Subject: A small light-seeking mouse robot kit

We make electronics kits for beginners and sell them through hobby dealers and school suppliers. Dealers want a first robot kit: a mouse that runs toward the brightest light and backs away for at least a second when a whisker or its tail is touched. We expect to sell 4,000 a year. It is an inexpensive product, so cost matters a great deal.

The buyer finishes it at the kitchen table with a soldering iron, pliers, tape and a screwdriver. It should look like a piece of electronics, because that is what our dealers sell.

It must run on one ordinary 9 V block (IEC 6LR61, up to 48.5 x 26.5 x 17.5 mm, snaps 12.7 mm apart), changed without tools. Plan for 1.4 W on average and three hours of running. Ready to run it should weigh no more than 100 g and, whiskers and tail included, stay within 145 mm long, 165 mm wide and 140 mm high.

It lives indoors on hard floors. We want at least 1.5 m/s on a fresh battery, and 2 mm of clearance under everything that doesn't roll. It should feel a wall at least 25 mm ahead of its nose. It will still hit skirting boards at full speed, and must survive that. Children will pick it up across its back end, so allow for a 25 N squeeze.

We have an assembly and packing room with a laser cutter, printers, a small lathe and a mill. Our regular suppliers cover moulding, die casting, sheet metal, turned parts, springs and wire, rubber, circuit boards and electronic components.

---

## What the mouse has to withstand

The battery weighs 46 g, half of an expected 90 g, so its place decides the layout. The robot weighs 0.09 x 9.81 = 0.88 N.

- **Running:** I allow a drag of 12% of the weight, 0.106 N, because small tyres scrub.
- **Crash:** at 1.5 m/s, stopping within 25 mm needs 1.5² / (2 x 0.025) = 45 m/s², or 4.6 g. Tyres can't give that. The whiskers can start the retreat but can't prevent the knock, so the nose must bear it.
- **Handling:** a 25 N squeeze at the rear corners, and a landing shock that I set at 100 g on the battery: 0.046 x 981 = 45 N.

## Let the circuit be the body

| Choice | Taken | Alternative | Why the alternative loses |
|---|---|---|---|
| Body | Circuit boards soldered into a shell | Moulded shell over one flat board | Large mould for 4,000 a year, and it hides the electronics |
| Drive | Tyres straight on steeply tilted motor shafts | Level shafts | 2 mm under a 10 mm thick can needs a 14 mm tyre; at the same drag that takes 45% of stall torque, against 28% |
| Battery hold | One bent wire under it | Wedge between the motors | The motors lean in at the top, so a wedge pushes the battery out of the belly |
| Touch | Live wires inside metal rings | Small switches with levers | More bought parts, and the tail must feel every direction |

The top board is 82 mm long, 11.4 mm wide at the nose and 46.5 mm at the rear corners. It slopes 20° to the floor. Two side boards, 86 mm long, flare outward by 30°. A fourth board stands across the inside, carries the battery snaps and sets the flare.

Three tabs locate the cross board. Five solder bridges a side join the shell and also carry the signals. Two of the five are 10 mm long with 4 mm legs, for the squeeze at the rear corners.

## Getting the battery under the amplifier

If the cross board stood square to the top board, the battery would lie 0.25 mm under it, with no room for parts. I lean the board 17°, so the gap opens toward the tail: 8.7 mm at the amplifier chip's front edge. A low socket and its chip need 8.1 mm. The battery then lies 3° from level, and its lowest edge clears the floor by 2.4 mm.

It lies lengthwise between the motors. Its middle is 62 mm behind the nose ball and the tyres are 73 mm behind it, so they carry 62/73 = 85% of its weight.

The cradle is a 1.2 mm music wire from side board to side board. It passes over each motor's end, down the can's inner flat and under the battery. The snaps hold the battery lengthwise.

## Two motors, no gears

Each shaft points down and outward, 64° from the floor, and the tyre runs on its lower rim, 4.43 mm from the shaft.

- **Needed:** 0.053 N x 4.43 mm = 0.235 mN m per wheel.
- **Available:** the motors share 9 V, so each has 4.5 V. A 6 V motor that stalls at 1.1 mN m then stalls at 0.8 and turns 6,375 rpm free.
- **Speed:** the load leaves about 4,560 rpm. After losses in relay and amplifier I count on 4,200 rpm: 440 rad/s x 4.43 mm = 1.9 m/s.
- **Bearings:** about three quarters of the robot's weight rests on two tyres, 0.33 N each, of which 0.30 N runs up the shaft. The motor's bushes take the rest. The cradle's arm lies on the motor's rear boss and takes the thrust, which would make the foam tape creep.

## Nose, whiskers and tail

The nose ball is 9.5 mm across and turns on a 1.2 mm wire soldered into both side boards. Its bore bears over 8.6 mm, close to the boards, so the wire bends over a short length only. I estimate that it bears 500 N, against 300 N in a crash.

Each whisker is one 0.3 mm spring wire folded double. Its root is soldered to the top board, and both strands pass through a 2.8 mm plated ring in the side board. They meet the ring after 5° backward or 7° forward. Plain strands would end in four cut wires that can stab an eye, so each tip is turned up and back into a loop 2.1 mm across. The second loop still passes the ring beside the first strand: 2.1 + 0.3 = 2.4 mm.

The tail is a close-wound spring, 1.6 mm across, on a brass pin. A wire loop stands round it with 0.75 mm of gap, 4.5 mm above the pin's top: 0.75/4.5 gives about 9°. The coils are wound with 1.2 N of initial tension, or the tail would droop.

## How the pieces are made

| Piece | Material | Process | What it asks of the shape |
|---|---|---|---|
| Four boards | FR4 | Etched, plated, routed | Flat outlines; slots with round ends |
| Cradle | Spring steel, tinned | Wire bending | One plane, one bend radius |
| Nose axle | Spring steel, tinned | Cut wire | Straight |
| Whiskers | Spring steel, tinned | Wire bending | One length each, with a loop at both ends |
| Tail | Spring steel, tinned | Coiling | Close turns |
| Tail pin | Brass C360 | Turning | Round throughout |
| Tail ring | Phosphor bronze, tinned | Wire bending | Leg and loop in one |
| Nose ball | ABS | Injection moulding | Parted at the equator |
| Wheel hubs | PA6 | Injection moulding | Parted at the collar |
| Tyres | Natural rubber | Compression moulding | Flash kept off the running rim |
| Motor tape | Foam | Die cutting | Plain pad |
| Dummy battery | Plywood | Laser cutting, gluing | Two flat pieces, square to each other |

At 4,000 a year only the small round pieces justify moulds.

Bought parts are the motors, battery, snaps, photodiodes, slide switch, relay, LM386 and small components.

## Circuit and leads

The LM386 compares the two eyes and drives the point between the motors, so one gains the voltage that the other loses. A relay reverses both after a touch; a capacitor holds it for about 1.2 s. The feelers are bare and live, so a resettable 0.5 A fuse guards against a bent one.

The solder bridges replace a wiring loom. The only cables are four 0.6 mm motor leads: the red ones go to pads in the side boards, the black ones over the cradle's arms to lands inside.

## Building and servicing it

1. The boards arrive with relay, amplifier and small components fitted. Solder in the switch, eyes and snaps. Press hubs and tyres onto the motors on the bench, since the tape wouldn't bear the force.
2. Tape each motor to its side board while that lies flat, and solder its leads.
3. Stand the battery board in the top board, add the left side, the cradle (its arms under the black leads) and the right side, all dry, and tape them with the rear corners flush.
4. Set the cross board's lean with a laser-cut dummy battery that fits over the snaps, solder the three tabs, and take it out. It adds a piece to the kit, but a beginner shouldn't solder round a live battery. We glue it up from 3 mm plywood: an end plate with two 8.8 mm holes slips over the 8.6 mm snaps and seats on the board, and a spine 17.5 mm high stands square to it and lies in the cradle. It is a tool and leaves the mouse, so it isn't drawn.
5. Solder seams and cradle, then fit whiskers, nose ball and axle, tail pin, ring and tail.
6. Push the battery in from behind. It comes out the same way, without tools.

## Check against the brief

- **Size:** met; 127 x 146 x 124 mm over whiskers and tail, within 145 x 165 x 140.
- **Mass:** met by estimate; battery 46 g, motors 11 g, boards about 17 g and the rest about 16 g make 90 g of the 100 g allowed.
- **Battery and its change:** no tools needed. The largest 6LR61 fits with only 0.2 mm of play at its upper edges; to be tested on hand-built samples.
- **Power:** not shown; 9 V x 0.15 A = 1.35 W is barely under 1.4 W, and the current is a guess, to be measured on samples.
- **Three hours:** to be tested; 0.55 Ah / 0.15 A = 3.7 h, but a 9 V block gives less than its rating at this current. If it gives under 0.45 Ah, the average current must fall.
- **Speed:** 1.9 m/s calculated; to be tested, as the drag is assumed.
- **Light seeking:** missed under LED lamps. The photodiodes' daylight filter passes only infrared, which those lamps barely give. I must choose ones that see visible light, then test.
- **Floor clearance:** met, 2.4 mm under the battery against 2 mm asked.
- **Feeling a wall:** the front tips reach 36.6 mm ahead of the ball and give way about 4.3 mm before contact, which leaves 32 mm. To be tested, since the wire also bends.
- **Backing off for a second:** 1.2 s nominal, but missed with a capacitor 20% low: 0.96 s. It must be a size larger; to be tested.
- **Full-speed crash:** to be tested. At 300 N the battery pushes the cross board with 300 x 46/90 = 153 N; I have yet to work out its joints for that.
- **25 N squeeze:** estimated at 33 N; to be tested.
- **Beginner's assembly and tools:** to be tested with beginners.
- **Look:** met; the boards are the outside.
- **Cost:** not costed; parts and moulds must be priced for 4,000 a year before release.

A weak spot I don't accept:

- A stalled motor draws about 0.2 A, which doesn't trip the fuse, and it grows hot within minutes, right where children grip the mouse; the switch is the only stop. The circuit must cut that current by itself and still leave 1.5 m/s. That need is missed. A start or a reversal draws at least as much for a moment, so I still have to work out how the cut-off tells a stall from those, and how much of the motors' voltage it costs.

Also open:
- The battery ends about 5 mm behind the shell, so it meets a knock from the rear first, also when the mouse backs into a wall. Snaps and cross board must be calculated for it.
- The relay's 5 V coil sees 9 V during each retreat, (9/5)² = 3.2 times its rated heat. It needs a series resistor that still lets a used battery pull it in.
- The tail's initial tension must be gauged on the first samples.

The model that follows doesn't yet have the cut-off for stalled motors, the coil's resistor, the larger capacitor or the new photodiodes. I won't release the kit until they are in. Relay, amplifier and small components appear in it only as holes.

design.py (build123d, millimetres) builds the pieces and their assembly, and ends with product, the parts list, where each made piece names the folder of its shop programs. Its other words: bodies: what moves as one, the first standing still; joins: how the copies of a body hold; joints: a tree, each at 0 in the pose drawn; flexible: thin and springy; stops: copies that meet at the end of a range; rolls: how it runs on the floor; cables: drawn only; order: each copy with the way it comes from, and how far; show: about six seconds of the product at work; along: threaded on before the wire is fixed; flexes: a piece that bends as the hinge; in_place: wound, tied or threaded where it sits; yearly: how many are made in a year; spec: the ratings, loads, sizes and flows of such a product; drives: what moves each axis.

FILE: design.py
"""Light-seeking mouse robot: soldered circuit boards are its shell, two tilted motors its wheels."""
from math import acos, atan2, cos, degrees, radians, sin, sqrt, tan

from build123d import *


LEFT, RIGHT = -1, 1
SIDES = (LEFT, RIGHT)

# ---- Top board: x from its nose edge toward the tail, z out of its outer face
BOARD = 1.6
PITCH = 20  # slope of the top board to the floor
TAPER = 13  # each seam to the middle line
FLARE = 30  # side boards, outward from square
NOSE_HALF = 5.7
CORNER_X = 76
TOP_LENGTH = 82
CORNER_HALF = NOSE_HALF + CORNER_X * tan(radians(TAPER))

# ---- Side board: along the seam, and down from it
SEAM_LENGTH = CORNER_X / cos(radians(TAPER))  # the rear corners lie flush, which sets the side boards lengthwise
TIP_START = (-1, 0)
TIP_TOP = (-8, 1.8)
TIP_BOTTOM = (-8, 3.2)
BELLY = [(-3, 5.6), (5.5, 8.8), (18.5, 14.1), (32.5, 18.6), (47.5, 21.2), (63, 19.5)]
MOTOR_CORNER = (75, 23)
NOTCH_R = 1

# ---- Seams: five solder bridges a side, each with a via in both boards
SEAMS = {"plus": 6.6, "motor": 20, "eye": 44.2, "feeler": 55.7, "middle": 74.3}
SEAM_LAND = (5, 3)  # along the seam, and out from it
NOSE_SEAM_LAND = (2.4, 2.3)  # between whisker ring and eye
LONG_SEAM_LAND = (10, 4)  # behind the battery board; with them the rear corners bear a pinch of 33 N
SHORT_SEAMS, LONG_SEAMS = ("motor", "middle"), ("eye", "feeler")
SEAM_LANDS = {"plus": NOSE_SEAM_LAND, **dict.fromkeys(SHORT_SEAMS, SEAM_LAND), **dict.fromkeys(LONG_SEAMS, LONG_SEAM_LAND)}
SEAM_VIAS = {**SEAMS, "plus": 5.6, "eye": 43.2, "feeler": 53}
SEAM_VIA_INSET = (1.9, 1.4)  # top board, side board
VIA_HOLE = 0.5

# ---- Parts on the top board; their bodies hang inside
GRID = 2.54
LEAD = 0.5
LEAD_HOLE = 0.9
LEAD_PROUD = 0.8  # clipped leads beyond a board
RELAY_X = 27.2  # coil pins; the contacts follow on the DIP-16 grid
RELAY_STEPS = (0, 3, 5, 7)
AMPLIFIER_X = 64.4
BASE_RESISTOR_X = 54.7
TRANSISTOR_AT = (67.6, 14.8)
TIMING_CAP_AT = (68.5, -16)
LAMP_AT = (73.5, 7.6)
LAMP_RESISTOR_AT = (76.7, 15)
LAMP_RESISTOR_TURN = -72
RAIL_PAD_AT = (73, -0.5)
TEST_PAD_AT = (25.3, 10.1)
EYE_VIA_AT = (34.8, 6.2)
LEFT_EYE_VIA_AT = (41.3, -11.1)
BATTERY_PAD_AT = (35.4, 12.1)

# ---- Nose
BALL_D = 9.5
BALL_AT = (-4.8, 0, -3.8)
BALL_BORE = 1.4
BALL_MOUTH = 2.2  # lead-in at both ends
BALL_LAND = 8.6  # the bore bears close to the side boards, so the axle bends over 2 mm only
AXLE_D = 1.2  # takes a head-on knock alone, up to about 500 N; the ball stays clear of the top board
AXLE_LENGTH = 17
AXLE_SLOT = (2.7, 1.3)  # the axle crosses the flared board at a slant, and bears on the slot's plated walls
NOSE_SOLDER = [(-7.8, 2.1), (-2.9, 0.9), (-2.6, 4.9), (-7.8, 2.9)]
NOSE_SOLDER_HEIGHT = 0.5

# ---- Whiskers: one wire each, folded double at its root
WHISKER_D = 0.3
WHISKER_BEND = 0.6
WHISKER_ROOT_Y = 1.7
WHISKER_HOLE = 1.7
WHISKER_FOLD_Z = -0.7
WHISKER_RING_AT = (3, 3.1)
WHISKER_RING_D = 2.8
WHISKER_KNEE_Z = -9  # the long legs twist, so that a strand meets the ring well before the ball meets a wall
WHISKER_GATHER = 3.6  # from the root to where the strands lie together
WHISKER_STRANDS = 0.35  # centre to centre in the ring
WHISKER_FORK = 11.4
WHISKER_LENGTH = 60.5  # from the fork to the far end of the loop
WHISKER_LOOP_R = 0.9  # keeps the cut end from stabbing, and passes the ring beside the other strand
WHISKER_LOOP_WRAP = 300
WHISKER_FAN = [(53, 6), (7, 1)]  # front and rear end: swept forward, raised from the floor
WHISKER_SWING = (-7.3, 5.2)  # forward and back, until a strand meets the ring
WHISKER_SOLDER = (2.7, 0.7)

# ---- Tail: a close-wound spring on a brass pin, inside a wire ring
TAIL_X = 78.4
TAIL_D = 1.6
TAIL_WIRE = 0.3
TAIL_TENSION = 1.2  # newtons wound into the coils, which keep it upright
TAIL_FOOT = 1.6  # upright, over the pin
TAIL_LOWER = 67
TAIL_UPPER = 28
TAIL_LEAN = 5.5
TAIL_KINK = 57
TAIL_BEND = 3
TAIL_SWING = (-8.8, 9.4)  # forward and back, until it meets the ring
PIN_FLANGE = (7, 0.6)
PIN_POST = (0.96, 1.2)  # four turns are soldered on it, those above bend
PIN_SHANK = (1.9, 2.6)
PIN_CHAMFER = 0.2
PIN_HOLE = 2
RING_WIRE = 0.7
RING_R = 1.9
RING_HEIGHT = 6.3
RING_FOOT = (76.2, 4.3)
RING_BEND = 1.4
RING_WRAP = 295

# ---- Eyes, laid on their backs
EYE_AT = (9.1, 3.1)
EYE_SIZE = (6.9, 4.2, 3.8)
EYE_NECK = 1.1
EYE_LEAD_Z = 1.5
EYE_SOLDER = (2, 1)

# ---- Power switch, on its side at the rear edge
SWITCH_AT = (76.8, -13.2)
SWITCH_TURN = -12
SWITCH_SIZE = (4, 9.6, 2.5)
SWITCH_LEVER = (2.4, 2, 1.5)
SWITCH_TRAVEL = 3.5
SWITCH_NECK = 0.6
SWITCH_WINDOW = 1  # depth of the lever's track

# ---- Drives
MOTOR_AXIS_AT = (69, 21)  # on the side board
MOTOR_D = 12  # N20 can
MOTOR_FLATS = 10
MOTOR_LENGTH = 15
MOTOR_CAP = 2.5
MOTOR_BOSS = (4, 0.8)
MOTOR_REAR_BOSS = (5, 1.2)  # closed over the rear bush
MOTOR_TAG = (0.3, 1.5, 1.5)
MOTOR_TAG_X = 4.2
SHAFT_D = 1.5
SHAFT_LENGTH = 8
SHAFT_IN_BUSH = 3
KNURL = (1.65, 4, 8)  # across the crests, length, ridges
MOTOR_PLUS_PAD = (63.5, 4.8)
MOTOR_MINUS_LAND = (69, 4.8)  # on the inner face
MOTOR_LEAD_D = 0.6
MOTOR_SOLDER = (3.8, 1.2)
TAPE = (9, 11, 1.5)
TAPE_CORNER = 1
TYRE_D = 10
TYRE_LENGTH = 7
TYRE_EDGE = 1
TYRE_STRETCH = 0.4
HUB_D = 5
HUB_COLLAR = (6.5, 1)
HUB_LENGTH = 6.4  # under the collar
HUB_BORE_DEPTH = 6.7  # the shaft bottoms with the collar 0.5 from the bush
HUB_PRESS = 0.05  # on the plain shaft; the knurl's crests cut in by 0.2
LEAD_IN = 0.3

# ---- Battery: IEC 6LR61 block with its miniature snaps
BATTERY = (26.5, 17.5, 46.2)
BATTERY_CORNER = 2.2
SNAP_PITCH = 12.7
SNAP_HEIGHT = 2.3
SNAP_STUD = 5.8
SNAP_NECK = 5.2
SNAP_HEAD = 1.2
SNAP_SOCKET = 8.6
SNAP_WALL = 0.3
SNAP_BASE = (8, 0.5)
SNAP_SHANK = 2.9
SNAP_HOLE = 3

# ---- Battery cradle: one wire from side board to side board, over each motor's end, down its inner flat and under the battery
CRADLE_WIRE = AXLE_D
CRADLE_BEND = BATTERY_CORNER + CRADLE_WIRE / 2
CRADLE_AHEAD = 0.6  # of the motors' shafts
CRADLE_KNEE = 3  # from the motor's face to where the wire backs the can
CRADLE_PLAY = 0.2  # at the upper edges of the largest battery
CRADLE_HOLE = 2.1  # the wire crosses the board at a slant
CRADLE_END = 1.3  # past the middle of that hole

# ---- Battery board: stands across the shell on three tabs
CROSS_X = 33.6
CROSS_LEAN = 17  # lets the battery pass under the amplifier's socket
CROSS_DEPTH = 15.5
CROSS_CORNER = 0.5
SNAP_DROP = 9.8
TAB_WIDTH = 3.6  # its slanted corners clear the slot in the thickest laminate
SIDE_TAB_WIDTH = 3.2  # likewise, at a greater slant
TAB_RELIEF = 1.2  # lets the shoulders seat
SLOT = (5.6, 2.6)
SIDE_SLOT_DROP = 10.4
TAB_SOLDER_HEIGHT = 0.7
BATTERY_SEAM = (9.5, 4, 2.3)  # from the middle, length and leg
FUSE_AT = (-13, -7.4)  # on the front face
FUSE_VIA_AT = (-12.4, -4.2)


# ---- Frames
BODY = Pos(0, 0, BALL_D / 2) * Rot(0, -PITCH, 0) * Pos(-Vector(BALL_AT))  # from the top board to the floor
REARWARD = Vector(cos(radians(PITCH)), 0, -sin(radians(PITCH)))
UPWARD = Vector(sin(radians(PITCH)), 0, cos(radians(PITCH)))
SEAM_START = Vector(0, -NOSE_HALF, -BOARD)  # left seam; the boards meet at their inner edges
ALONG = Vector(cos(radians(TAPER)), -sin(radians(TAPER)), 0)
LEVEL_OUT = Vector(-sin(radians(TAPER)), -cos(radians(TAPER)), 0)
DOWN = LEVEL_OUT * sin(radians(FLARE)) - Vector(0, 0, cos(radians(FLARE)))
OUT = LEVEL_OUT * cos(radians(FLARE)) + Vector(0, 0, sin(radians(FLARE)))
BASE = (Align.CENTER, Align.CENTER, Align.MIN)
HANG = (Align.CENTER, Align.CENTER, Align.MAX)


def across(v, side):
    """A point or direction of the left side, for either side."""
    return Vector(v.X, -side * v.Y, v.Z)


def on_side(u, v, out=0.0, side=LEFT):
    """A point of a side board: along the seam, down from it, out from the inner face."""
    return across(SEAM_START + ALONG * u + DOWN * v + OUT * out, side)


def by_seam(u, inset, side):
    """x and y on the top board: along a seam, and in from it."""
    return tuple(across(SEAM_START + ALONG * u - LEVEL_OUT * inset, side))[:2]


def flat(spot, side=LEFT):
    """A spot of a side board in that board's own x and y."""
    return spot[0], side * spot[1]


def side_place(side, spot=(0, 0), out=0.0):
    return Plane(on_side(*spot, out, side), across(ALONG, side), across(OUT, side)).location


def world(point):
    return (BODY * Pos(point)).position


def world_way(way):
    return world(way) - world(Vector())


def row(middle, turn, pitch, count):
    """Lead holes in a line."""
    steps = [(k - (count - 1) / 2) * pitch for k in range(count)]
    return [(middle[0] + s * cos(radians(turn)), middle[1] + s * sin(radians(turn))) for s in steps]


def pair(spot):
    """A spot of the top board, on the left and on the right."""
    return [flat(spot, side) for side in SIDES]


# The battery board's middle plane, and where it crosses a side board
CROSS = Plane((CROSS_X, 0, -BOARD / 2), (0, 1, 0), (cos(radians(CROSS_LEAN)), 0, -sin(radians(CROSS_LEAN))))
CROSS_PLACE = CROSS.location * Pos(0, 0, -BOARD / 2)
CROSS_SKEW = BOARD / 2 * abs(CROSS.z_dir.dot(OUT))
CROSS_SHOULDER = -BOARD / 2 * (1 + sin(radians(CROSS_LEAN))) / cos(radians(CROSS_LEAN))
SIDE_SLOT_AT = ((CROSS.origin - on_side(0, SIDE_SLOT_DROP, BOARD / 2)).dot(CROSS.z_dir) / ALONG.dot(CROSS.z_dir), SIDE_SLOT_DROP)
SIDE_SLOT_TURN = 90 + degrees(atan2(DOWN.dot(CROSS.z_dir), ALONG.dot(CROSS.z_dir)))
SIDE_TAB_WAY = (OUT - CROSS.z_dir * OUT.dot(CROSS.z_dir)).normalized()
SNAP_SPOTS = [(side * SNAP_PITCH / 2, -SNAP_DROP) for side in SIDES]  # plus on the left
BATTERY_PLACE = CROSS_PLACE * Pos(0, -SNAP_DROP, BOARD + SNAP_BASE[1] + SNAP_HEIGHT + BATTERY[2]) * Rot(0, 180, 0)

# The axle and the whiskers run straight across, through the middle of their holes
AXLE_CROSSING = Vector(BALL_AT) + Vector(0, (on_side(0, 0, BOARD / 2) - Vector(BALL_AT)).dot(OUT) / OUT.Y, 0) - SEAM_START
AXLE_HOLE_AT = (AXLE_CROSSING.dot(ALONG), AXLE_CROSSING.dot(DOWN))
AXLE_SLOT_TURN = degrees(atan2(-DOWN.Y, -ALONG.Y))
RING_MIDDLE = on_side(*WHISKER_RING_AT, BOARD / 2)
WHISKER_ROOTS = {side: (RING_MIDDLE.X, side * WHISKER_ROOT_Y) for side in SIDES}

# The shafts stand square to the way of travel, and each tyre's lower rim lies on the floor
SHAFT_WAY = (DOWN - ALONG * (DOWN.dot(REARWARD) / ALONG.dot(REARWARD))).normalized()
SHAFT_STEEP = -SHAFT_WAY.dot(UPWARD)
WHEEL_Z = SHAFT_LENGTH - HUB_BORE_DEPTH + HUB_COLLAR[1]  # from the motor's face to the tyre
RIM_HEIGHT = TYRE_EDGE + (TYRE_D / 2 - TYRE_EDGE) * sqrt(1 - SHAFT_STEEP**2)
MOTOR_AXIS = on_side(*MOTOR_AXIS_AT, -TAPE[2] - MOTOR_FLATS / 2)
MOTOR_FACE = MOTOR_AXIS + SHAFT_WAY * ((world(MOTOR_AXIS).Z - RIM_HEIGHT) / SHAFT_STEEP + TYRE_EDGE - TYRE_LENGTH - WHEEL_Z)
ROLL_R = TYRE_D / 2 - TYRE_EDGE + TYRE_EDGE * sqrt(1 - SHAFT_STEEP**2)  # from the shaft to where the rim meets the floor
WHEEL_MIDDLE = MOTOR_AXIS + SHAFT_WAY * ((world(MOTOR_AXIS).Z - ROLL_R) / SHAFT_STEEP)
TAPE_ON_CAN = Pos(0, MOTOR_FLATS / 2, (MOTOR_CAP - MOTOR_LENGTH) / 2) * Rot(-90, 0, 0)

# The cradle stands upright, with its origin on the battery's middle line; its arms lie on the motors' rear bosses, square to the shafts
CRADLE_FOOT = MOTOR_FACE - REARWARD * CRADLE_AHEAD
CRADLE = Plane(BATTERY_PLACE.position + CROSS.z_dir * ((CRADLE_FOOT - BATTERY_PLACE.position).dot(REARWARD) / CROSS.z_dir.dot(REARWARD)), (0, 1, 0), REARWARD)
ARM_WAY = SHAFT_WAY.cross(REARWARD)
ARM_HEIGHT = MOTOR_LENGTH + MOTOR_REAR_BOSS[1] + CRADLE_WIRE / 2
ARM_CROSSING = CRADLE_FOOT - SHAFT_WAY * ARM_HEIGHT + ARM_WAY * ((on_side(0, 0, BOARD / 2) - CRADLE_FOOT).dot(OUT) / ARM_WAY.dot(OUT))
CRADLE_HOLE_AT = ((ARM_CROSSING - SEAM_START).dot(ALONG), (ARM_CROSSING - SEAM_START).dot(DOWN))

SWITCH_PLACE = Pos(*SWITCH_AT) * Rot(0, 0, SWITCH_TURN)
SWITCH_PIN_X = -SWITCH_SIZE[0] / 2 - SWITCH_NECK

# Lead holes, from pin 1 on
RELAY_PINS = [(RELAY_X - n * GRID, side * 1.5 * GRID) for side, steps in ((LEFT, RELAY_STEPS), (RIGHT, RELAY_STEPS[::-1])) for n in steps]
AMPLIFIER_PINS = row((AMPLIFIER_X - 1.5 * GRID, 0), 90, GRID, 4) + row((AMPLIFIER_X + 1.5 * GRID, 0), -90, GRID, 4)
PART_PINS = {
    "K1": RELAY_PINS,
    "U1": AMPLIFIER_PINS,
    "Q1": row(TRANSISTOR_AT, 180, GRID, 3),
    "R1": row((BASE_RESISTOR_X, 0), 90, 3 * GRID, 2),
    "R2": row(LAMP_RESISTOR_AT, LAMP_RESISTOR_TURN, 3 * GRID, 2),
    "C1": row(TIMING_CAP_AT, 180, 2.5, 2),
    "D2": row(LAMP_AT, -90, GRID, 2),
    "SW1": row(tuple((SWITCH_PLACE * Pos(SWITCH_PIN_X, 0)).position)[:2], 90 + SWITCH_TURN, GRID, 3),
}
EYE_PINS = row(EYE_AT, 90, GRID, 2)
TOP_VIAS = {(name, side): by_seam(u, SEAM_VIA_INSET[0], side) for name, u in SEAM_VIAS.items() for side in SIDES}
SIDE_VIAS = {name: (u, SEAM_VIA_INSET[1]) for name, u in SEAM_VIAS.items()}


def motor_place(side):
    way = across(SHAFT_WAY, side)
    return Plane(across(MOTOR_FACE, side), across(OUT, side).cross(way), way).location


def seam_place(u, side):
    """x bisects the inner corner, z runs along the seam."""
    return Plane(on_side(u, 0, 0, side), across(DOWN - LEVEL_OUT, side), across(ALONG, side)).location


# ---- Boards
def make_top_board():
    with BuildPart() as board:
        with BuildSketch():
            with BuildLine():
                Polyline((CORNER_X, CORNER_HALF), (0, NOSE_HALF), (0, -NOSE_HALF), (CORNER_X, -CORNER_HALF))
                ThreePointArc((CORNER_X, -CORNER_HALF), (TOP_LENGTH, 0), (CORNER_X, CORNER_HALF))
            make_face()
            with Locations((CROSS_X, 0)):
                SlotOverall(*SLOT, rotation=90, mode=Mode.SUBTRACT)
        extrude(amount=BOARD)
        with Locations(*WHISKER_ROOTS.values()):
            Hole(WHISKER_HOLE / 2)
        with Locations((TAIL_X, 0)):
            Hole(PIN_HOLE / 2)
        with Locations(RING_FOOT, RAIL_PAD_AT, *pair(TEST_PAD_AT), *pair(BATTERY_PAD_AT), *(pin for pins in PART_PINS.values() for pin in pins)):
            Hole(LEAD_HOLE / 2)
        with Locations(*TOP_VIAS.values(), *pair(EYE_VIA_AT), LEFT_EYE_VIA_AT):
            Hole(VIA_HOLE / 2)
    return board.part


def make_left_side_board():
    with BuildPart() as board:
        with BuildSketch() as outline:
            with BuildLine():
                Polyline(*map(flat, (BELLY[-1], MOTOR_CORNER, (SEAM_LENGTH, 0), TIP_START, TIP_TOP, TIP_BOTTOM)))
                Spline(*map(flat, (TIP_BOTTOM, *BELLY)))
            make_face()
            fillet(outline.vertices().sort_by_distance((*flat(BELLY[-1]), 0))[0], NOTCH_R)
            with Locations(flat(SIDE_SLOT_AT)):
                SlotOverall(*SLOT, rotation=-SIDE_SLOT_TURN, mode=Mode.SUBTRACT)
            with Locations(flat(AXLE_HOLE_AT)):
                SlotOverall(*AXLE_SLOT, rotation=-AXLE_SLOT_TURN, mode=Mode.SUBTRACT)
        extrude(amount=BOARD)
        with Locations(flat(WHISKER_RING_AT)):
            Hole(WHISKER_RING_D / 2)
        with Locations(flat(CRADLE_HOLE_AT)):
            Hole(CRADLE_HOLE / 2)
        with Locations(*map(flat, (*EYE_PINS, MOTOR_PLUS_PAD))):
            Hole(LEAD_HOLE / 2)
        with Locations(*map(flat, SIDE_VIAS.values())):
            Hole(VIA_HOLE / 2)
    return board.part


def mirrored(left):
    with BuildPart() as right:
        mirror(left, Plane.XZ)
    return right.part


def make_right_side_board():
    return mirrored(make_left_side_board())


def cross_half(y):
    """Half the battery board's width: its flanks set the flare of the side boards."""
    return ((CROSS.origin + CROSS.y_dir * y - SEAM_START).dot(OUT) + CROSS_SKEW) / OUT.Y


def tab_ends():
    """The battery board's top, left and right tab: its end, the angle at which it points, its length and width. Each passes right through its board."""
    reach = (BOARD / 2 + CROSS_SKEW) / SIDE_TAB_WAY.dot(OUT)
    end = CROSS.to_local_coords(on_side(*SIDE_SLOT_AT, BOARD / 2) + SIDE_TAB_WAY * reach)
    turn = degrees(atan2(SIDE_TAB_WAY.dot(CROSS.y_dir), SIDE_TAB_WAY.dot(CROSS.x_dir)))
    return [((0, -CROSS_SHOULDER), 90, -2 * CROSS_SHOULDER, TAB_WIDTH),
            ((end.X, end.Y), turn, 2 * reach, SIDE_TAB_WIDTH), ((-end.X, end.Y), 180 - turn, 2 * reach, SIDE_TAB_WIDTH)]


def make_battery_board():
    top, foot = cross_half(CROSS_SHOULDER), cross_half(-CROSS_DEPTH)
    with BuildPart() as board:
        with BuildSketch() as outline:
            Polygon((top, CROSS_SHOULDER), (-top, CROSS_SHOULDER), (-foot, -CROSS_DEPTH), (foot, -CROSS_DEPTH), align=None)
            fillet(outline.vertices(), CROSS_CORNER)
            for end, turn, length, width in tab_ends():
                with Locations(Location(end, turn)):
                    Rectangle(length + TAB_RELIEF, width, align=(Align.MAX, Align.CENTER))
                    with Locations(*[(-length, side * (width + TAB_RELIEF) / 2) for side in SIDES]):
                        Circle(TAB_RELIEF / 2, mode=Mode.SUBTRACT)
        extrude(amount=BOARD)
        with Locations(*SNAP_SPOTS):
            Hole(SNAP_HOLE / 2)
        with Locations(FUSE_VIA_AT):
            Hole(VIA_HOLE / 2)
    return board.part


# ---- Nose
def make_nose_ball():
    with BuildPart() as ball:
        with BuildSketch(Plane.XZ):
            Circle(BALL_D / 2)
            split(bisect_by=Plane.YZ)
            Polygon((0, -BALL_D / 2), (BALL_MOUTH / 2, -BALL_D / 2), (BALL_BORE / 2, -BALL_LAND / 2), (BALL_BORE / 2, BALL_LAND / 2),
                    (BALL_MOUTH / 2, BALL_D / 2), (0, BALL_D / 2), align=None, mode=Mode.SUBTRACT)
        revolve(axis=Axis.Z)
    return ball.part


def make_nose_axle():
    with BuildPart() as axle:
        Cylinder(AXLE_D / 2, AXLE_LENGTH)
    return axle.part


# ---- Feelers
def whisker_strand(fore):
    """Corners of the left whisker's front (-1) or rear (1) strand, from the fold to where its loop begins."""
    swept, raised = map(radians, WHISKER_FAN[fore > 0])
    way = (Vector(0, -cos(swept), 0) - REARWARD * sin(swept)) * cos(raised) + UPWARD * sin(raised)
    fork = Vector(fore * WHISKER_STRANDS / 2, -WHISKER_FORK, RING_MIDDLE.Z)
    return [Vector(fore * WHISKER_BEND, 0, WHISKER_FOLD_Z), Vector(fore * WHISKER_BEND, 0, WHISKER_KNEE_Z),
            Vector(fork.X, -WHISKER_GATHER, fork.Z), fork, fork + way * (WHISKER_LENGTH - WHISKER_LOOP_R - WHISKER_D / 2)]


def whisker_loop(strand):
    """Start, middle and cut end of the loop that turns a strand's tip up and back."""
    ahead = (strand[-1] - strand[-2]).normalized()
    rise = (UPWARD - ahead * UPWARD.dot(ahead)).normalized()
    turns = [radians(WHISKER_LOOP_WRAP * part) for part in (0, 0.5, 1)]
    return [strand[-1] + (ahead * sin(turn) + rise * (1 - cos(turn))) * WHISKER_LOOP_R for turn in turns]


def whisker_path():
    front, rear = whisker_strand(-1), whisker_strand(1)
    with BuildLine() as path:
        ThreePointArc(*whisker_loop(front)[::-1])
        FilletPolyline(*front[::-1], radius=WHISKER_BEND)
        ThreePointArc(front[0], (0, 0, WHISKER_FOLD_Z + WHISKER_BEND), rear[0])
        FilletPolyline(*rear, radius=WHISKER_BEND)
        ThreePointArc(*whisker_loop(rear))
    return path.wire()


def make_left_whisker():
    path = whisker_path()
    with BuildPart() as whisker:
        with BuildSketch(Plane(path @ 0, z_dir=path % 0)):
            Circle(WHISKER_D / 2)
        sweep(path=path)
    return whisker.part


def make_right_whisker():
    return mirrored(make_left_whisker())


def tail_corners():
    lean, upper = radians(TAIL_LEAN), radians(TAIL_KINK - TAIL_LEAN)
    foot = Vector(0, 0, TAIL_FOOT)
    kink = foot + Vector(-sin(lean), 0, cos(lean)) * TAIL_LOWER
    return [Vector(), foot, kink, kink + Vector(sin(upper), 0, cos(upper)) * TAIL_UPPER]


def make_tail_spring():
    with BuildPart() as tail:
        with BuildLine() as path:
            FilletPolyline(*tail_corners(), radius=TAIL_BEND)
        with BuildSketch():
            Circle(TAIL_D / 2)
            Circle(TAIL_D / 2 - TAIL_WIRE, mode=Mode.SUBTRACT)
        sweep(path=path.wire())
    return tail.part


def make_tail_pin():
    with BuildPart() as pin:
        Cylinder(PIN_FLANGE[0] / 2, PIN_FLANGE[1], align=BASE)
        Cylinder(PIN_POST[0] / 2, PIN_FLANGE[1] + PIN_POST[1], align=BASE)
        Cylinder(PIN_SHANK[0] / 2, PIN_SHANK[1], align=HANG)
        rims = pin.edges().filter_by(GeomType.CIRCLE).group_by(Axis.Z)
        chamfer([*rims[0], *rims[-1], rims[-2].sort_by(SortBy.RADIUS)[-1]], PIN_CHAMFER)
    return pin.part


# The ring's arm runs from its leg to a tangent of the loop, which is centred on the tail
RING_CENTRE = Vector(TAIL_X - (RING_HEIGHT - PIN_FLANGE[1] - TAIL_FOOT) * tan(radians(TAIL_LEAN)), 0) - Vector(RING_FOOT)
RING_ARM = sqrt(RING_CENTRE.length**2 - RING_R**2)
RING_PLACE = Pos(*RING_FOOT) * Rot(0, 0, degrees(atan2(RING_CENTRE.Y, RING_CENTRE.X) + atan2(RING_R, RING_ARM)))
RING_LEG_END = -BOARD - LEAD_PROUD


def ring_path():
    with BuildLine() as path:
        FilletPolyline((0, 0, RING_LEG_END), (0, 0, RING_HEIGHT), (RING_ARM, 0, RING_HEIGHT), radius=RING_BEND)
        CenterArc((RING_ARM, -RING_R, RING_HEIGHT), RING_R, 90, -RING_WRAP)
    return path.wire()


def make_tail_ring():
    path = ring_path()
    with BuildPart() as ring:
        with BuildSketch(Plane.XY.offset(RING_LEG_END)):
            Circle(RING_WIRE / 2)
        sweep(path=path)
    return ring.part


# ---- Battery cradle
def cradle_corners():
    """The left half, from the side board to the sole: end, elbow, knee and ankle."""
    face, crossing = CRADLE.to_local_coords(CRADLE_FOOT), CRADLE.to_local_coords(ARM_CROSSING)
    up = CRADLE.to_local_coords(CRADLE.origin - SHAFT_WAY)
    inward = up.rotate(Axis.Z, -90)
    # Centres of the bends: the ankle wraps the battery's lower edge, the knee touches the can, the elbow stands over the upper edge
    ankle, edge = (Vector(BATTERY_CORNER - BATTERY[0] / 2, side * (BATTERY[1] / 2 - BATTERY_CORNER)) for side in SIDES)
    to_flat = ((MOTOR_FLATS + CRADLE_WIRE) / 2 - CRADLE_AHEAD * REARWARD.dot(OUT)) / ARM_WAY.dot(OUT)
    knee = face + up * CRADLE_KNEE + inward * (to_flat + CRADLE_BEND)
    elbow = face + up * (ARM_HEIGHT - CRADLE_BEND) + inward * ((edge - face).dot(inward) - 2 * CRADLE_BEND - CRADLE_PLAY)
    leg = (knee - elbow).normalized().rotate(Axis.Z, degrees(acos(2 * CRADLE_BEND / (knee - elbow).length)))
    shin = (ankle - knee).normalized().rotate(Axis.Z, -90)
    bends = [(elbow, up, leg), (knee, -leg, shin), (ankle, shin, Vector(0, -1))]
    return [crossing - inward * CRADLE_END, *(centre + (a + b) * (CRADLE_BEND / (1 + a.dot(b))) for centre, a, b in bends)]


def cradle_path():
    left = [(corner.X, corner.Y) for corner in cradle_corners()]
    with BuildLine() as path:
        FilletPolyline(*left, *[(-x, y) for x, y in left[::-1]], radius=CRADLE_BEND)
    return path.wire()


def make_battery_cradle():
    path = cradle_path()
    with BuildPart() as cradle:
        with BuildSketch(Plane(path @ 0, z_dir=path % 0)):
            Circle(CRADLE_WIRE / 2)
        sweep(path=path)
    return cradle.part


# ---- Wheels: z runs down the shaft from the tyre's upper face
def make_wheel_hub():
    with BuildPart() as hub:
        Cylinder(HUB_COLLAR[0] / 2, HUB_COLLAR[1], align=HANG)
        Cylinder(HUB_D / 2, HUB_LENGTH, align=BASE)
        with Locations((0, 0, -HUB_COLLAR[1])):
            Cylinder((SHAFT_D - HUB_PRESS) / 2, HUB_BORE_DEPTH, align=BASE, mode=Mode.SUBTRACT)
        rims = hub.edges().filter_by(GeomType.CIRCLE).group_by(Axis.Z)
        chamfer([rims[0].sort_by(SortBy.RADIUS)[0], *rims[-1]], LEAD_IN)
    return hub.part


def make_tyre():
    with BuildPart() as tyre:
        Cylinder(TYRE_D / 2, TYRE_LENGTH, align=BASE)
        fillet(tyre.edges().filter_by(GeomType.CIRCLE), TYRE_EDGE)
        Hole((HUB_D - TYRE_STRETCH) / 2)
    return tyre.part


def make_motor_tape():
    with BuildPart() as tape:
        with BuildSketch():
            RectangleRounded(*TAPE[:2], TAPE_CORNER)
        extrude(amount=TAPE[2])
    return tape.part


# ---- Bought parts
def make_motor_can():
    """The shaft points to +z, the flats face y."""
    with BuildPart() as motor:
        with BuildSketch():
            Circle(MOTOR_D / 2)
            Rectangle(MOTOR_D + 1, MOTOR_FLATS, mode=Mode.INTERSECT)
        extrude(amount=MOTOR_CAP - MOTOR_LENGTH)
        fillet(motor.faces().sort_by(Axis.Z)[-1].edges(), 0.5)  # the can is drawn from sheet
        with BuildSketch(Plane.XY.offset(MOTOR_CAP - MOTOR_LENGTH)):  # end cap with the brushes
            Circle(MOTOR_D / 2 - 0.2)
            Rectangle(MOTOR_D, MOTOR_FLATS - 0.4, mode=Mode.INTERSECT)
        extrude(amount=-MOTOR_CAP)
        Cylinder(MOTOR_BOSS[0] / 2, MOTOR_BOSS[1], align=BASE)  # front bush
        with Locations((0, 0, -MOTOR_LENGTH)):
            Cylinder(MOTOR_REAR_BOSS[0] / 2, MOTOR_REAR_BOSS[1], align=HANG)
            with Locations((-MOTOR_TAG_X, 0), (MOTOR_TAG_X, 0)):
                Box(*MOTOR_TAG, align=HANG)
        Cylinder(SHAFT_D / 2 + 0.02, 2 * SHAFT_IN_BUSH, mode=Mode.SUBTRACT)
    return motor.part


def make_motor_shaft():
    with BuildPart() as shaft:
        with Locations((0, 0, -SHAFT_IN_BUSH)):
            Cylinder(SHAFT_D / 2, SHAFT_IN_BUSH + SHAFT_LENGTH, align=BASE)
        chamfer(shaft.edges().group_by(Axis.Z)[-1], 0.15)
        crests, length, ridges = KNURL
        with BuildSketch(Plane.XY.offset(SHAFT_LENGTH - 1)):  # the plain end leads into the hub
            with PolarLocations(crests / 2 - 0.15, ridges):
                RegularPolygon(0.15, 4)
        extrude(amount=-length)
    return shaft.part


def bent_leads(x, neck, height, count):
    """Leads that leave a body toward -x and turn down through the board at x."""
    with BuildPart() as leads:
        with Locations(*row((x, 0), 90, GRID, count)):
            with Locations((0, 0, height + LEAD / 2)):
                Box(LEAD, LEAD, height + LEAD / 2 + BOARD + LEAD_PROUD, align=HANG)
                Box(neck, LEAD, LEAD, align=(Align.MIN, Align.CENTER, Align.MAX))
    return leads.part


def make_photodiode():
    length, width, height = EYE_SIZE
    with BuildPart() as eye:
        with BuildSketch(Plane.YZ.offset(EYE_NECK)) as section:
            Rectangle(width, height, align=(Align.CENTER, Align.MIN))
            fillet(section.vertices().group_by(Axis.Y)[-1], width / 2 - 0.1)  # the lens
        extrude(amount=length)
        fillet(eye.faces().sort_by(Axis.X)[-1].edges(), 0.6)
        add(bent_leads(0, EYE_NECK, EYE_LEAD_Z, 2))
    return eye.part


def make_switch_body():
    depth, _, height = SWITCH_SIZE
    with BuildPart() as body:
        Box(*SWITCH_SIZE, align=BASE)
        with Locations((depth / 2, 0, height / 2)):
            Box(2 * SWITCH_WINDOW, SWITCH_LEVER[1] + SWITCH_TRAVEL, SWITCH_LEVER[2] + 0.1, mode=Mode.SUBTRACT)
        add(bent_leads(SWITCH_PIN_X, SWITCH_NECK, height / 2, 3))
    return body.part


def make_switch_lever():
    with BuildPart() as lever:
        with Locations((SWITCH_SIZE[0] / 2 - SWITCH_WINDOW, -SWITCH_TRAVEL / 2, SWITCH_SIZE[2] / 2)):
            Box(SWITCH_WINDOW + SWITCH_LEVER[0], *SWITCH_LEVER[1:], align=(Align.MIN, Align.CENTER, Align.CENTER))
    return lever.part


def snap_stud():
    """The male 9 V snap, standing on z = 0."""
    with BuildPart() as stud:
        Cylinder(SNAP_NECK / 2, SNAP_HEIGHT, align=BASE)
        with Locations((0, 0, SNAP_HEIGHT)):
            Cylinder(SNAP_STUD / 2, SNAP_HEAD, align=HANG)
        chamfer(stud.edges().group_by(Axis.Z)[-1], LEAD_IN)
    return stud.part


def snap_socket():
    """The female 9 V snap: six spring fingers whose lips close behind the stud's head."""
    bore, lip, rim = SNAP_STUD / 2, SNAP_NECK / 2, SNAP_SOCKET / 2
    lip_z = SNAP_HEIGHT - SNAP_WALL
    with BuildPart() as socket:
        with BuildSketch(Plane.XZ):
            Polygon((bore, 0), (bore + SNAP_WALL, 0), (bore + SNAP_WALL, lip_z), (rim, lip_z), (rim, SNAP_HEIGHT), (bore, SNAP_HEIGHT),
                    (lip, lip_z), (lip, SNAP_HEAD), (bore, SNAP_HEAD), align=None)
        revolve(axis=Axis.Z)
        with Locations((0, 0, SNAP_WALL)), PolarLocations(bore, 6):
            Box(SNAP_SOCKET / 2, 0.5, SNAP_HEIGHT, align=BASE, mode=Mode.SUBTRACT)
    return socket.part


def board_snap(contact):
    """A snap on its flange, with a hollow shank that is soldered into the battery board."""
    with BuildPart() as snap:
        Cylinder(SNAP_BASE[0] / 2, SNAP_BASE[1], align=BASE)
        Cylinder(SNAP_SHANK / 2, BOARD + SNAP_WALL, align=HANG)
        Cylinder(SNAP_SHANK / 2 - SNAP_WALL, BOARD + SNAP_WALL, align=HANG, mode=Mode.SUBTRACT)
        with Locations((0, 0, SNAP_BASE[1])):
            add(contact)
    return snap.part


def make_snap_stud():
    return board_snap(snap_stud())


def make_snap_socket():
    return board_snap(snap_socket())


def make_battery():
    with BuildPart() as battery:
        Box(*BATTERY, align=BASE)
        fillet(battery.edges().filter_by(Axis.Z), BATTERY_CORNER)
        ends = battery.faces().sort_by(Axis.Z)
        chamfer(ends[0].edges() + ends[-1].edges(), 0.5)  # the case is rolled in at both ends
        with Locations((SNAP_PITCH / 2, 0, BATTERY[2])):
            add(snap_stud())  # plus
        with Locations((-SNAP_PITCH / 2, 0, BATTERY[2])):
            add(snap_socket())  # minus
    return battery.part


# ---- Solder that carries load or shows
def seam_fillet(length, leg):
    half = radians(90 + FLARE) / 2
    with BuildPart() as solder:
        with BuildSketch():
            Polygon((0, 0), *[(leg * cos(half), side * leg * sin(half)) for side in SIDES], align=None)
        extrude(amount=length / 2, both=True)
    return solder.part


def make_seam_solder():
    return seam_fillet(*SEAM_LAND)


def make_nose_seam_solder():
    return seam_fillet(*NOSE_SEAM_LAND)


def make_long_seam_solder():
    return seam_fillet(*LONG_SEAM_LAND)


BATTERY_SEAM_X = CROSS_X + BOARD / 2 * (1 - sin(radians(CROSS_LEAN))) / cos(radians(CROSS_LEAN))  # rear face meets top board


def make_battery_seam_solder():
    leg, lean = BATTERY_SEAM[2], radians(CROSS_LEAN)
    with BuildPart() as solder:
        with BuildSketch(Plane.XZ):
            Polygon((0, 0), (-leg * sin(lean), -leg * cos(lean)), (leg, 0), align=None)
        extrude(amount=BATTERY_SEAM[1] / 2, both=True)
    return solder.part


def dome(d, height):
    with BuildPart() as cap:
        radius = (d * d / 4 + height * height) / (2 * height)
        with Locations((0, 0, height - radius)):
            Sphere(radius)
        split(bisect_by=Plane.XY)
    return cap.part


def make_motor_lead_solder():
    return dome(*MOTOR_SOLDER)


def make_eye_lead_solder():
    with BuildPart() as solder:
        add(dome(*EYE_SOLDER))
        with Locations((-LEAD / 2, 0)):  # room for the lead, open toward the eye
            Box(EYE_SOLDER[0], LEAD, EYE_SOLDER[1], align=(Align.MIN, Align.CENTER, Align.MIN), mode=Mode.SUBTRACT)
    return solder.part


def hole_fill(mouth, place, outward):
    """Solder that runs from the outer mouth of a plated hole along the wire or tab that crosses it at a slant."""
    slant = (place.inverse() * Pos(place.position + outward)).position
    with BuildPart() as fill:
        extrude(mouth, amount=BOARD, dir=(0, 0, -1))
        extrude(mouth, amount=2 * BOARD, dir=-slant, mode=Mode.INTERSECT)
    return fill.part


def cradle_solder_place(side):
    """On the outer face; the wire slants toward x."""
    return Plane(on_side(*CRADLE_HOLE_AT, BOARD, side), across(ARM_WAY - OUT * ARM_WAY.dot(OUT), side), across(OUT, side)).location


def make_cradle_solder():
    place = cradle_solder_place(LEFT)
    with BuildSketch() as mouth:
        Circle(CRADLE_HOLE / 2)
    with BuildPart() as solder:
        add(dome(*MOTOR_SOLDER))
        add(hole_fill(mouth.sketch, place, ARM_WAY))
        add(place.inverse() * CRADLE.location * make_battery_cradle(), mode=Mode.SUBTRACT)
    return solder.part


def make_whisker_solder():
    with BuildPart() as solder:
        add(dome(*WHISKER_SOLDER))
        Cylinder(WHISKER_HOLE / 2, BOARD, align=HANG)
        with BuildSketch(Plane.XZ):  # room for the whisker's fold
            with Locations((0, WHISKER_FOLD_Z - BOARD / 2)):
                SlotCenterToCenter(BOARD, 2 * WHISKER_BEND + WHISKER_D, rotation=90)
        extrude(amount=WHISKER_D / 2, both=True, mode=Mode.SUBTRACT)
    return solder.part


TOP_SLOT_PLACE = Pos(CROSS_X, 0, -BOARD) * Rot(0, 0, 90)
SIDE_SLOT_PLACES = [Plane(on_side(*SIDE_SLOT_AT, 0, side), CROSS.z_dir.cross(across(OUT, side)), across(OUT, side)).location for side in SIDES]
AXLE_PLACE = Pos(BALL_AT) * Rot(90, 0, 0)


def slot_solder(place, outward):
    """Covers a plated slot and fills it round its tab, down the lands on both of the tab's faces."""
    with BuildPart() as solder:
        with BuildSketch(Plane.XY.offset(BOARD)) as mouth:
            SlotOverall(*SLOT)
        extrude(amount=TAB_SOLDER_HEIGHT)
        fillet(solder.edges().group_by(Axis.Z)[-1], TAB_SOLDER_HEIGHT - 0.05)
        add(hole_fill(mouth.sketch, place, outward))
        add(place.inverse() * CROSS_PLACE * make_battery_board(), mode=Mode.SUBTRACT)
    return solder.part


def make_tab_solder():
    return slot_solder(TOP_SLOT_PLACE, CROSS.y_dir)


def make_side_tab_solder():
    return slot_solder(SIDE_SLOT_PLACES[0], SIDE_TAB_WAY)


def make_left_nose_solder():
    with BuildPart() as solder:
        with BuildSketch(Plane.XY.offset(BOARD)) as pad:
            Polygon(*map(flat, NOSE_SOLDER[::-1]), align=None)
            fillet(pad.vertices(), 0.35)
        extrude(amount=NOSE_SOLDER_HEIGHT)
        fillet(solder.edges().group_by(Axis.Z)[-1], 0.3)
        with BuildSketch(Plane.XY.offset(BOARD), mode=Mode.PRIVATE) as mouth, Locations(flat(AXLE_HOLE_AT)):
            SlotOverall(*AXLE_SLOT, rotation=-AXLE_SLOT_TURN)
        add(hole_fill(mouth.sketch, side_place(LEFT), Vector(0, -1, 0)))
        add(side_place(LEFT).inverse() * AXLE_PLACE * make_nose_axle(), mode=Mode.SUBTRACT)
    return solder.part


def make_right_nose_solder():
    return mirrored(make_left_nose_solder())

if __name__ == "__main__":
    motors = [BODY * motor_place(side) for side in SIDES]
    wheels = [place * Pos(0, 0, WHEEL_Z) for place in motors]
    assembly = Compound(children=[
        BODY * Pos(0, 0, -BOARD) * make_top_board(),  # Top board-1
        BODY * side_place(LEFT) * make_left_side_board(),  # Left side board-1
        BODY * side_place(RIGHT) * make_right_side_board(),  # Right side board-1
        BODY * CROSS_PLACE * make_battery_board(),  # Battery board-1
        BODY * CROSS_PLACE * Pos(*SNAP_SPOTS[0], BOARD) * make_snap_socket(),  # Battery snap socket-1
        BODY * CROSS_PLACE * Pos(*SNAP_SPOTS[1], BOARD) * make_snap_stud(),  # Battery snap stud-1
        BODY * BATTERY_PLACE * make_battery(),  # Battery-1
        BODY * CRADLE.location * make_battery_cradle(),  # Battery cradle-1
        *[place * TAPE_ON_CAN * make_motor_tape() for place in motors],  # Motor tape
        *[place * make_motor_can() for place in motors],  # Motor
        *[place * make_motor_shaft() for place in motors],  # Motor shaft
        *[place * make_wheel_hub() for place in wheels],  # Wheel hub
        *[place * make_tyre() for place in wheels],  # Tyre
        BODY * AXLE_PLACE * make_nose_ball(),  # Nose ball-1
        BODY * AXLE_PLACE * make_nose_axle(),  # Nose axle-1
        BODY * Pos(*WHISKER_ROOTS[LEFT]) * make_left_whisker(),  # Left whisker-1
        BODY * Pos(*WHISKER_ROOTS[RIGHT]) * make_right_whisker(),  # Right whisker-1
        BODY * Pos(TAIL_X, 0) * make_tail_pin(),  # Tail pin-1
        BODY * Pos(TAIL_X, 0, PIN_FLANGE[1]) * make_tail_spring(),  # Tail spring-1
        BODY * RING_PLACE * make_tail_ring(),  # Tail contact ring-1
        *[BODY * side_place(side, EYE_AT, BOARD) * make_photodiode() for side in SIDES],  # Photodiode
        BODY * SWITCH_PLACE * make_switch_body(),  # Power switch-1
        BODY * SWITCH_PLACE * make_switch_lever(),  # Power switch lever-1
        *[BODY * seam_place(SEAMS["plus"], side) * make_nose_seam_solder() for side in SIDES],  # Nose seam solder
        *[BODY * seam_place(SEAMS[name], side) * make_seam_solder() for side in SIDES for name in SHORT_SEAMS],  # Seam solder
        *[BODY * seam_place(SEAMS[name], side) * make_long_seam_solder() for side in SIDES for name in LONG_SEAMS],  # Long seam solder
        *[BODY * Pos(BATTERY_SEAM_X, side * BATTERY_SEAM[0], -BOARD) * make_battery_seam_solder() for side in SIDES],  # Battery seam solder
        BODY * TOP_SLOT_PLACE * make_tab_solder(),  # Tab solder-1
        *[BODY * place * make_side_tab_solder() for place in SIDE_SLOT_PLACES],  # Side tab solder
        *[BODY * cradle_solder_place(side) * make_cradle_solder() for side in SIDES],  # Cradle solder
        BODY * side_place(LEFT) * make_left_nose_solder(),  # Left nose solder-1
        BODY * side_place(RIGHT) * make_right_nose_solder(),  # Right nose solder-1
        *[BODY * Pos(*root) * make_whisker_solder() for root in WHISKER_ROOTS.values()],  # Whisker solder
        *[BODY * side_place(side, MOTOR_PLUS_PAD, BOARD) * make_motor_lead_solder() for side in SIDES],  # Motor lead solder
        *[BODY * side_place(side, pin, BOARD) * make_eye_lead_solder() for side in SIDES for pin in EYE_PINS],  # Eye lead solder
    ])


# ---- Product
def at(point):
    return [round(v, 3) for v in world(Vector(point))]


def way(direction):
    return [round(v, 5) for v in world_way(Vector(direction))]


def motor_leads(side):
    """Red from the plus tag, which lies toward the nose, to its pad; black from the minus tag over the cradle's arm to its land."""
    aft = OUT.cross(SHAFT_WAY)
    plus, minus = (MOTOR_FACE - SHAFT_WAY * (MOTOR_LENGTH + MOTOR_TAG[2] - MOTOR_LEAD_D / 2) + aft * (end * MOTOR_TAG_X) for end in SIDES)
    over_arm = ARM_CROSSING - ARM_WAY * 2 * BOARD - SHAFT_WAY * (CRADLE_WIRE + MOTOR_LEAD_D)
    routes = {"red plastic": [(plus, -aft), (on_side(*MOTOR_PLUS_PAD), OUT)],
              "black plastic": [(minus, OUT - SHAFT_WAY), (over_arm, -aft), (on_side(*MOTOR_MINUS_LAND), OUT - aft)]}
    return [{"d": MOTOR_LEAD_D, "finish": finish, "through": [["body", at(across(point, side)), way(across(heading.normalized(), side))] for point, heading in route]}
            for finish, route in routes.items()]


NAMES = {LEFT: "Left", RIGHT: "Right"}
NUMBER = {LEFT: 1, RIGHT: 2}
MOTOR = "flat-sided brushed DC motor 12 x 10 x 15 with varistor ring, knurled shaft 1.5, 6 V, 8500 rpm, 0.2 A and 0.0011 N m stalled, CW seen from the shaft end with plus on the marked tag"
SWITCH = "slide switch SPDT, 9.6 x 4 x 2.5, 3.5 mm travel, right angle, 0.5 A 50 V"
# Solder is bought as wire; each joint that carries load or shows is drawn as a piece of its own
SOLDER = {"bought": "solder Sn99Cu1", "material": "tin", "finish": "tin"}
BLUE = "#1b4678 plastic"  # solder mask


def bridges(side):
    n = NUMBER[side]
    return [f"Nose seam solder-{n}", f"Seam solder-{2 * n - 1}", f"Long seam solder-{2 * n - 1}", f"Long seam solder-{2 * n}", f"Seam solder-{2 * n}"]


def side_joins(side):
    name, n = NAMES[side], NUMBER[side]
    board = f"{name} side board-1"
    return [
        *[[bridge, other, "solder"] for bridge in bridges(side) for other in ("Top board-1", board)],
        *[[f"Battery seam solder-{n}", other, "solder"] for other in ("Top board-1", "Battery board-1")],
        *[[f"Side tab solder-{n}", other, "solder"] for other in (board, "Battery board-1")],
        *[[f"Cradle solder-{n}", other, "solder"] for other in (board, "Battery cradle-1")],
        *[[f"{name} nose solder-1", other, "solder"] for other in (board, "Nose axle-1")],
        *[[f"Whisker solder-{n}", other, "solder"] for other in ("Top board-1", f"{name} whisker-1")],
        [f"Motor lead solder-{n}", board, "solder"],
        *[[f"Eye lead solder-{2 * n - k}", other, "solder"] for k in (1, 0) for other in (board, f"Photodiode-{n}")],
        [f"Photodiode-{n}", board, "solder"],
        # The wheel's load goes up the can into the cradle's arm, so the tape bears no lasting shear
        *[[f"Motor tape-{n}", other, "glue"] for other in (board, f"Motor-{n}")],  # no glue is spread: the foam comes with adhesive on both faces
        [f"Wheel hub-{n}", f"Motor shaft-{n}", "press"],
        [f"Tyre-{n}", f"Wheel hub-{n}", "press"],  # stretched on, up to the collar
    ]


def side_joints(side):
    name = NAMES[side]
    return [
        {"name": f"{name.lower()} wheel", "type": "hinge", "on": "body", "moves": f"{name.lower()} wheel",
         "at": at(across(WHEEL_MIDDLE, side)), "axis": way(across(SHAFT_WAY, side) * -side)},
        # The wire bends any way and all along
        {"name": f"{name.lower()} whisker", "type": "hinge", "on": "body", "moves": f"{name.lower()} whisker", "flexes": f"{name} whisker-1",
         "at": at((*WHISKER_ROOTS[side], RING_MIDDLE.Z)), "axis": way((0, 0, -side)), "range": list(WHISKER_SWING)},
    ]


def side_steps(side):
    """A side board takes its eye and its drive while it lies flat, the motor's tape on its mark."""
    name, n = NAMES[side], NUMBER[side]
    outward, inward, down = (way(across(heading, side)) for heading in (OUT, -OUT, SHAFT_WAY))
    return [
        {"group": f"drive {n}", "steps": [  # pressed together on the bench: the tape wouldn't bear the force
            {"put": [f"Motor-{n}", f"Motor shaft-{n}"]},
            {"put": [f"Wheel hub-{n}"], "from": down, "travel": 10},
            {"put": [f"Tyre-{n}"], "from": down, "travel": 10},
            {"put": [f"Motor tape-{n}"], "from": outward, "travel": 5}]},
        {"group": f"{name.lower()} side", "steps": [
            {"put": [f"{name} side board-1"]},
            {"put": [f"Photodiode-{n}"], "from": outward, "travel": 6},
            {"put": [f"Eye lead solder-{2 * n - k}" for k in (1, 0)], "from": way(across(-ALONG, side)), "travel": 3},
            {"put": [f"@drive {n}"], "from": inward, "travel": 15},
            {"put": [f"Motor lead solder-{n}"], "from": outward, "travel": 5}]},
        {"put": [f"@{name.lower()} side"], "from": way(across(ARM_WAY, side)), "travel": 20},
    ]


def solder_steps(side):
    *front, rear = bridges(side)
    return [
        {"put": [f"Side tab solder-{NUMBER[side]}"], "from": way(across(SIDE_TAB_WAY, side)), "travel": 5},
        {"put": front, "from": way((0, 0, -1)), "travel": 30},
        {"put": [rear], "from": way(across(ALONG, side)), "travel": 10},  # from behind, over the motor
        {"put": [f"Cradle solder-{NUMBER[side]}"], "from": way(across(ARM_WAY, side)), "travel": 5},  # with the arm pressed on the motor's boss
    ]


product = {
    "name": "Light-seeking mouse robot kit",
    "yearly": 4000,
    "pieces": {
        "Top board": {"folder": "top_board", "material": "FR4", "finish": BLUE},
        "Left side board": {"folder": "left_side_board", "material": "FR4", "finish": BLUE},
        "Right side board": {"folder": "right_side_board", "material": "FR4", "finish": BLUE},
        "Battery board": {"folder": "battery_board", "material": "FR4", "finish": BLUE},
        "Battery cradle": {"folder": "battery_cradle", "material": "spring steel", "finish": "tin"},
        "Nose ball": {"folder": "nose_ball", "material": "ABS", "finish": "#3a3d40 plastic"},
        "Nose axle": {"folder": "nose_axle", "material": "spring steel", "finish": "tin"},
        "Left whisker": {"folder": "left_whisker", "material": "spring steel", "finish": "tin", "flexible": True},
        "Right whisker": {"folder": "right_whisker", "material": "spring steel", "finish": "tin", "flexible": True},
        "Tail spring": {"folder": "tail_spring", "material": "spring steel", "finish": "tin", "flexible": True},
        "Tail pin": {"folder": "tail_pin", "material": "brass C360", "finish": "brass"},
        "Tail contact ring": {"folder": "tail_ring", "material": "phosphor bronze", "finish": "tin"},
        "Wheel hub": {"folder": "wheel_hub", "material": "PA6", "finish": "white plastic"},
        "Tyre": {"folder": "tyre", "material": "rubber NR", "finish": "black rubber"},
        "Motor tape": {"folder": "motor_tape", "material": "foam", "finish": "white foam"},
        "Motor": {"bought": MOTOR, "material": "steel", "finish": "zinc steel", "grams": 5.3},
        "Motor shaft": {"bought": MOTOR, "material": "steel", "finish": "steel", "grams": 0.2},
        "Photodiode": {"bought": "infrared photodiode light sensor, side-looking, daylight filter, 6.9 x 4.2 x 3.8", "material": "epoxy", "finish": "black plastic", "grams": 0.25},
        "Power switch": {"bought": SWITCH, "material": "PA6", "finish": "black plastic", "grams": 0.3},
        "Power switch lever": {"bought": SWITCH, "material": "PA6", "finish": "black plastic", "grams": 0.03},
        "Battery": {"bought": "9 V battery 6LR61 alkaline, 0.55 Ah", "material": "steel case with cells", "finish": "dark grey paint", "grams": 46},
        "Battery snap socket": {"bought": "9 V battery snap contact, female, for a circuit board", "material": "brass", "finish": "nickel", "grams": 0.5},
        "Battery snap stud": {"bought": "9 V battery snap contact, male, for a circuit board", "material": "brass", "finish": "nickel", "grams": 0.5},
        **{f"{name} solder": SOLDER for name in ("Seam", "Nose seam", "Long seam", "Battery seam", "Tab", "Side tab", "Cradle",
                                                 "Left nose", "Right nose", "Whisker", "Motor lead", "Eye lead")},
    },
    "bodies": {
        "body": ["Top board-1"],
        **{f"{NAMES[s].lower()} wheel": [f"{piece}-{NUMBER[s]}" for piece in ("Motor shaft", "Wheel hub", "Tyre")] for s in SIDES},
        **{f"{NAMES[s].lower()} whisker": [f"{NAMES[s]} whisker-1"] for s in SIDES},
        "nose ball": ["Nose ball-1"],
        "tail": ["Tail spring-1"],
        "switch": ["Power switch lever-1"],
    },
    "joins": [
        *side_joins(LEFT), *side_joins(RIGHT),
        *[[piece, "Top board-1", "solder"] for piece in ("Tab solder-1", "Power switch-1", "Tail pin-1", "Tail contact ring-1")],
        *[[piece, "Battery board-1", "solder"] for piece in ("Tab solder-1", "Battery snap socket-1", "Battery snap stud-1")],
        ["Tail spring-1", "Tail pin-1", "solder"],
        # The snaps hold the battery lengthwise, and a knock from behind pushes them home. Between the motors it lies in the cradle, which
        #   bears its weight and holds it sideways and upward; it slides out to the rear
        ["Battery-1", "Battery snap socket-1", "snap"],
        ["Battery-1", "Battery snap stud-1", "snap"],
    ],
    "joints": [
        *side_joints(LEFT), *side_joints(RIGHT),
        {"name": "nose ball", "type": "hinge", "on": "body", "moves": "nose ball", "at": at(BALL_AT), "axis": [0, -1, 0]},
        # The turns above the pin open any way
        {"name": "tail", "type": "hinge", "on": "body", "moves": "tail", "flexes": "Tail spring-1",
         "at": at((TAIL_X, 0, PIN_FLANGE[1] + PIN_POST[1])), "axis": [0, 1, 0], "range": list(TAIL_SWING)},
        {"name": "switch", "type": "slide", "on": "body", "moves": "switch", "at": at((*SWITCH_AT, SWITCH_SIZE[2] / 2)),
         "axis": way((-sin(radians(SWITCH_TURN)), cos(radians(SWITCH_TURN)), 0)), "range": [0, SWITCH_TRAVEL]},
    ],
    "stops": [
        *[{"joint": f"{NAMES[s].lower()} whisker", "at": end, "between": [f"{NAMES[s]} whisker-1", f"{NAMES[s]} side board-1"]}
          for s in SIDES for end in WHISKER_SWING],
        *[{"joint": "tail", "at": end, "between": ["Tail spring-1", "Tail contact ring-1"]} for end in TAIL_SWING],
    ],
    # No gearing. Straight on, each motor has 4.5 V and stalls at 0.0008 N m; a hard floor asks 0.00024, which leaves 4200 rpm, or 1.9 m/s
    #   (1.4 with a half-used battery). In a turn the outer motor has 6 V or more, and gives the peak.
    "drives": [{"joint": f"{NAMES[s].lower()} wheel", "by": [f"Motor-{NUMBER[s]}", f"Motor shaft-{NUMBER[s]}"],
                "rated": 0.0004, "peak": 0.0011, "speed": 25000} for s in SIDES],
    "rolls": {"along": [-1, 0, 0], "wheels": [["left wheel", "Tyre-1"], ["right wheel", "Tyre-2"], ["nose ball", "Nose ball-1"]]},
    # One rail: 9 V from the battery, 0.15 A on average and 0.45 A at most, through the snaps, a resettable 0.5 A fuse, the battery seams
    # Motors: in series across the rail through the relay's contacts (1 A); the LM386 drives their midpoint. Each plus tag goes by its red
    #   lead and the "motor" seam to the relay, each minus tag by its black lead and the "middle" seam to the midpoint. At rest the left one has
    #   -4.5 V and turns anticlockwise seen from its shaft end, the right one +4.5 V and clockwise: both roll toward the nose.
    # Feelers: whiskers and tail are on the rail; their rings charge the timing capacitor, the whiskers' through the "feeler" seams.
    #   The capacitor holds the relay over for about 1.2 s; the 5 V coil bears the rail for that time.
    "cables": [lead for side in SIDES for lead in motor_leads(side)],
    "order": [
        {"put": ["Top board-1"]},
        {"put": ["Power switch-1", "Power switch lever-1"], "from": way((0, 0, 1)), "travel": 8},
        {"group": "battery board", "steps": [
            {"put": ["Battery board-1"]},
            {"put": ["Battery snap socket-1", "Battery snap stud-1"], "from": way(CROSS.z_dir), "travel": 6}]},
        {"put": ["@battery board"], "from": way(-CROSS.y_dir), "travel": 20},
        # The shell goes together dry and is taped, rear corners flush. A dummy battery, slipped over the snaps and lying in the cradle, sets the battery board's
        #   lean while the three tabs are soldered from outside, and comes out again for the seams
        *side_steps(LEFT),
        {"put": ["Battery cradle-1"], "from": way(-ARM_WAY), "travel": 3},
        *side_steps(RIGHT),
        {"put": ["Tab solder-1"], "from": way(CROSS.y_dir), "travel": 5},
        {"put": ["Battery seam solder-1", "Battery seam solder-2"], "from": way(CROSS.z_dir), "travel": 50},
        *solder_steps(LEFT), *solder_steps(RIGHT),
        *[step for side in SIDES for step in (
            {"put": [f"{NAMES[side]} whisker-1"], "in_place": "threaded"},  # from inside, then bent until it lies free in its ring
            {"put": [f"Whisker solder-{NUMBER[side]}"], "from": way((0, 0, 1)), "travel": 5})],
        {"put": ["Nose ball-1"], "from": way((0, 0, 1)), "travel": 15},
        {"put": ["Nose axle-1"], "from": [0, -1, 0], "travel": 20},
        *[{"put": [f"{NAMES[side]} nose solder-1"], "from": [0, side, 0], "travel": 5} for side in SIDES],
        {"put": ["Tail pin-1"], "from": way((0, 0, 1)), "travel": 8},
        {"put": ["Tail contact ring-1"], "from": way((0, 0, 1)), "travel": 8},
        {"put": ["Tail spring-1"], "from": way((0, 0, 1)), "travel": 8},
        {"put": ["Battery-1"], "from": way(CROSS.z_dir), "travel": 60},
    ],
    "show": [
        {"move": {"switch": SWITCH_TRAVEL}, "seconds": 0.6},
        {"move": {"roll": 160}, "seconds": 1.8},
        {"move": {"left whisker": WHISKER_SWING[1]}, "seconds": 0.3},
        {"move": {"roll": 60, "left whisker": 0}, "seconds": 1},
        {"move": {"roll": 160}, "seconds": 1},
        {"move": {"right whisker": WHISKER_SWING[1], "tail": TAIL_SWING[1]}, "seconds": 0.3},
        {"move": {"roll": 0, "right whisker": 0, "tail": 0}, "seconds": 1.2},
    ],
    "spec": {"grams": 90, "volts": 9, "watts": 1.4, "run_hours": 3},
}
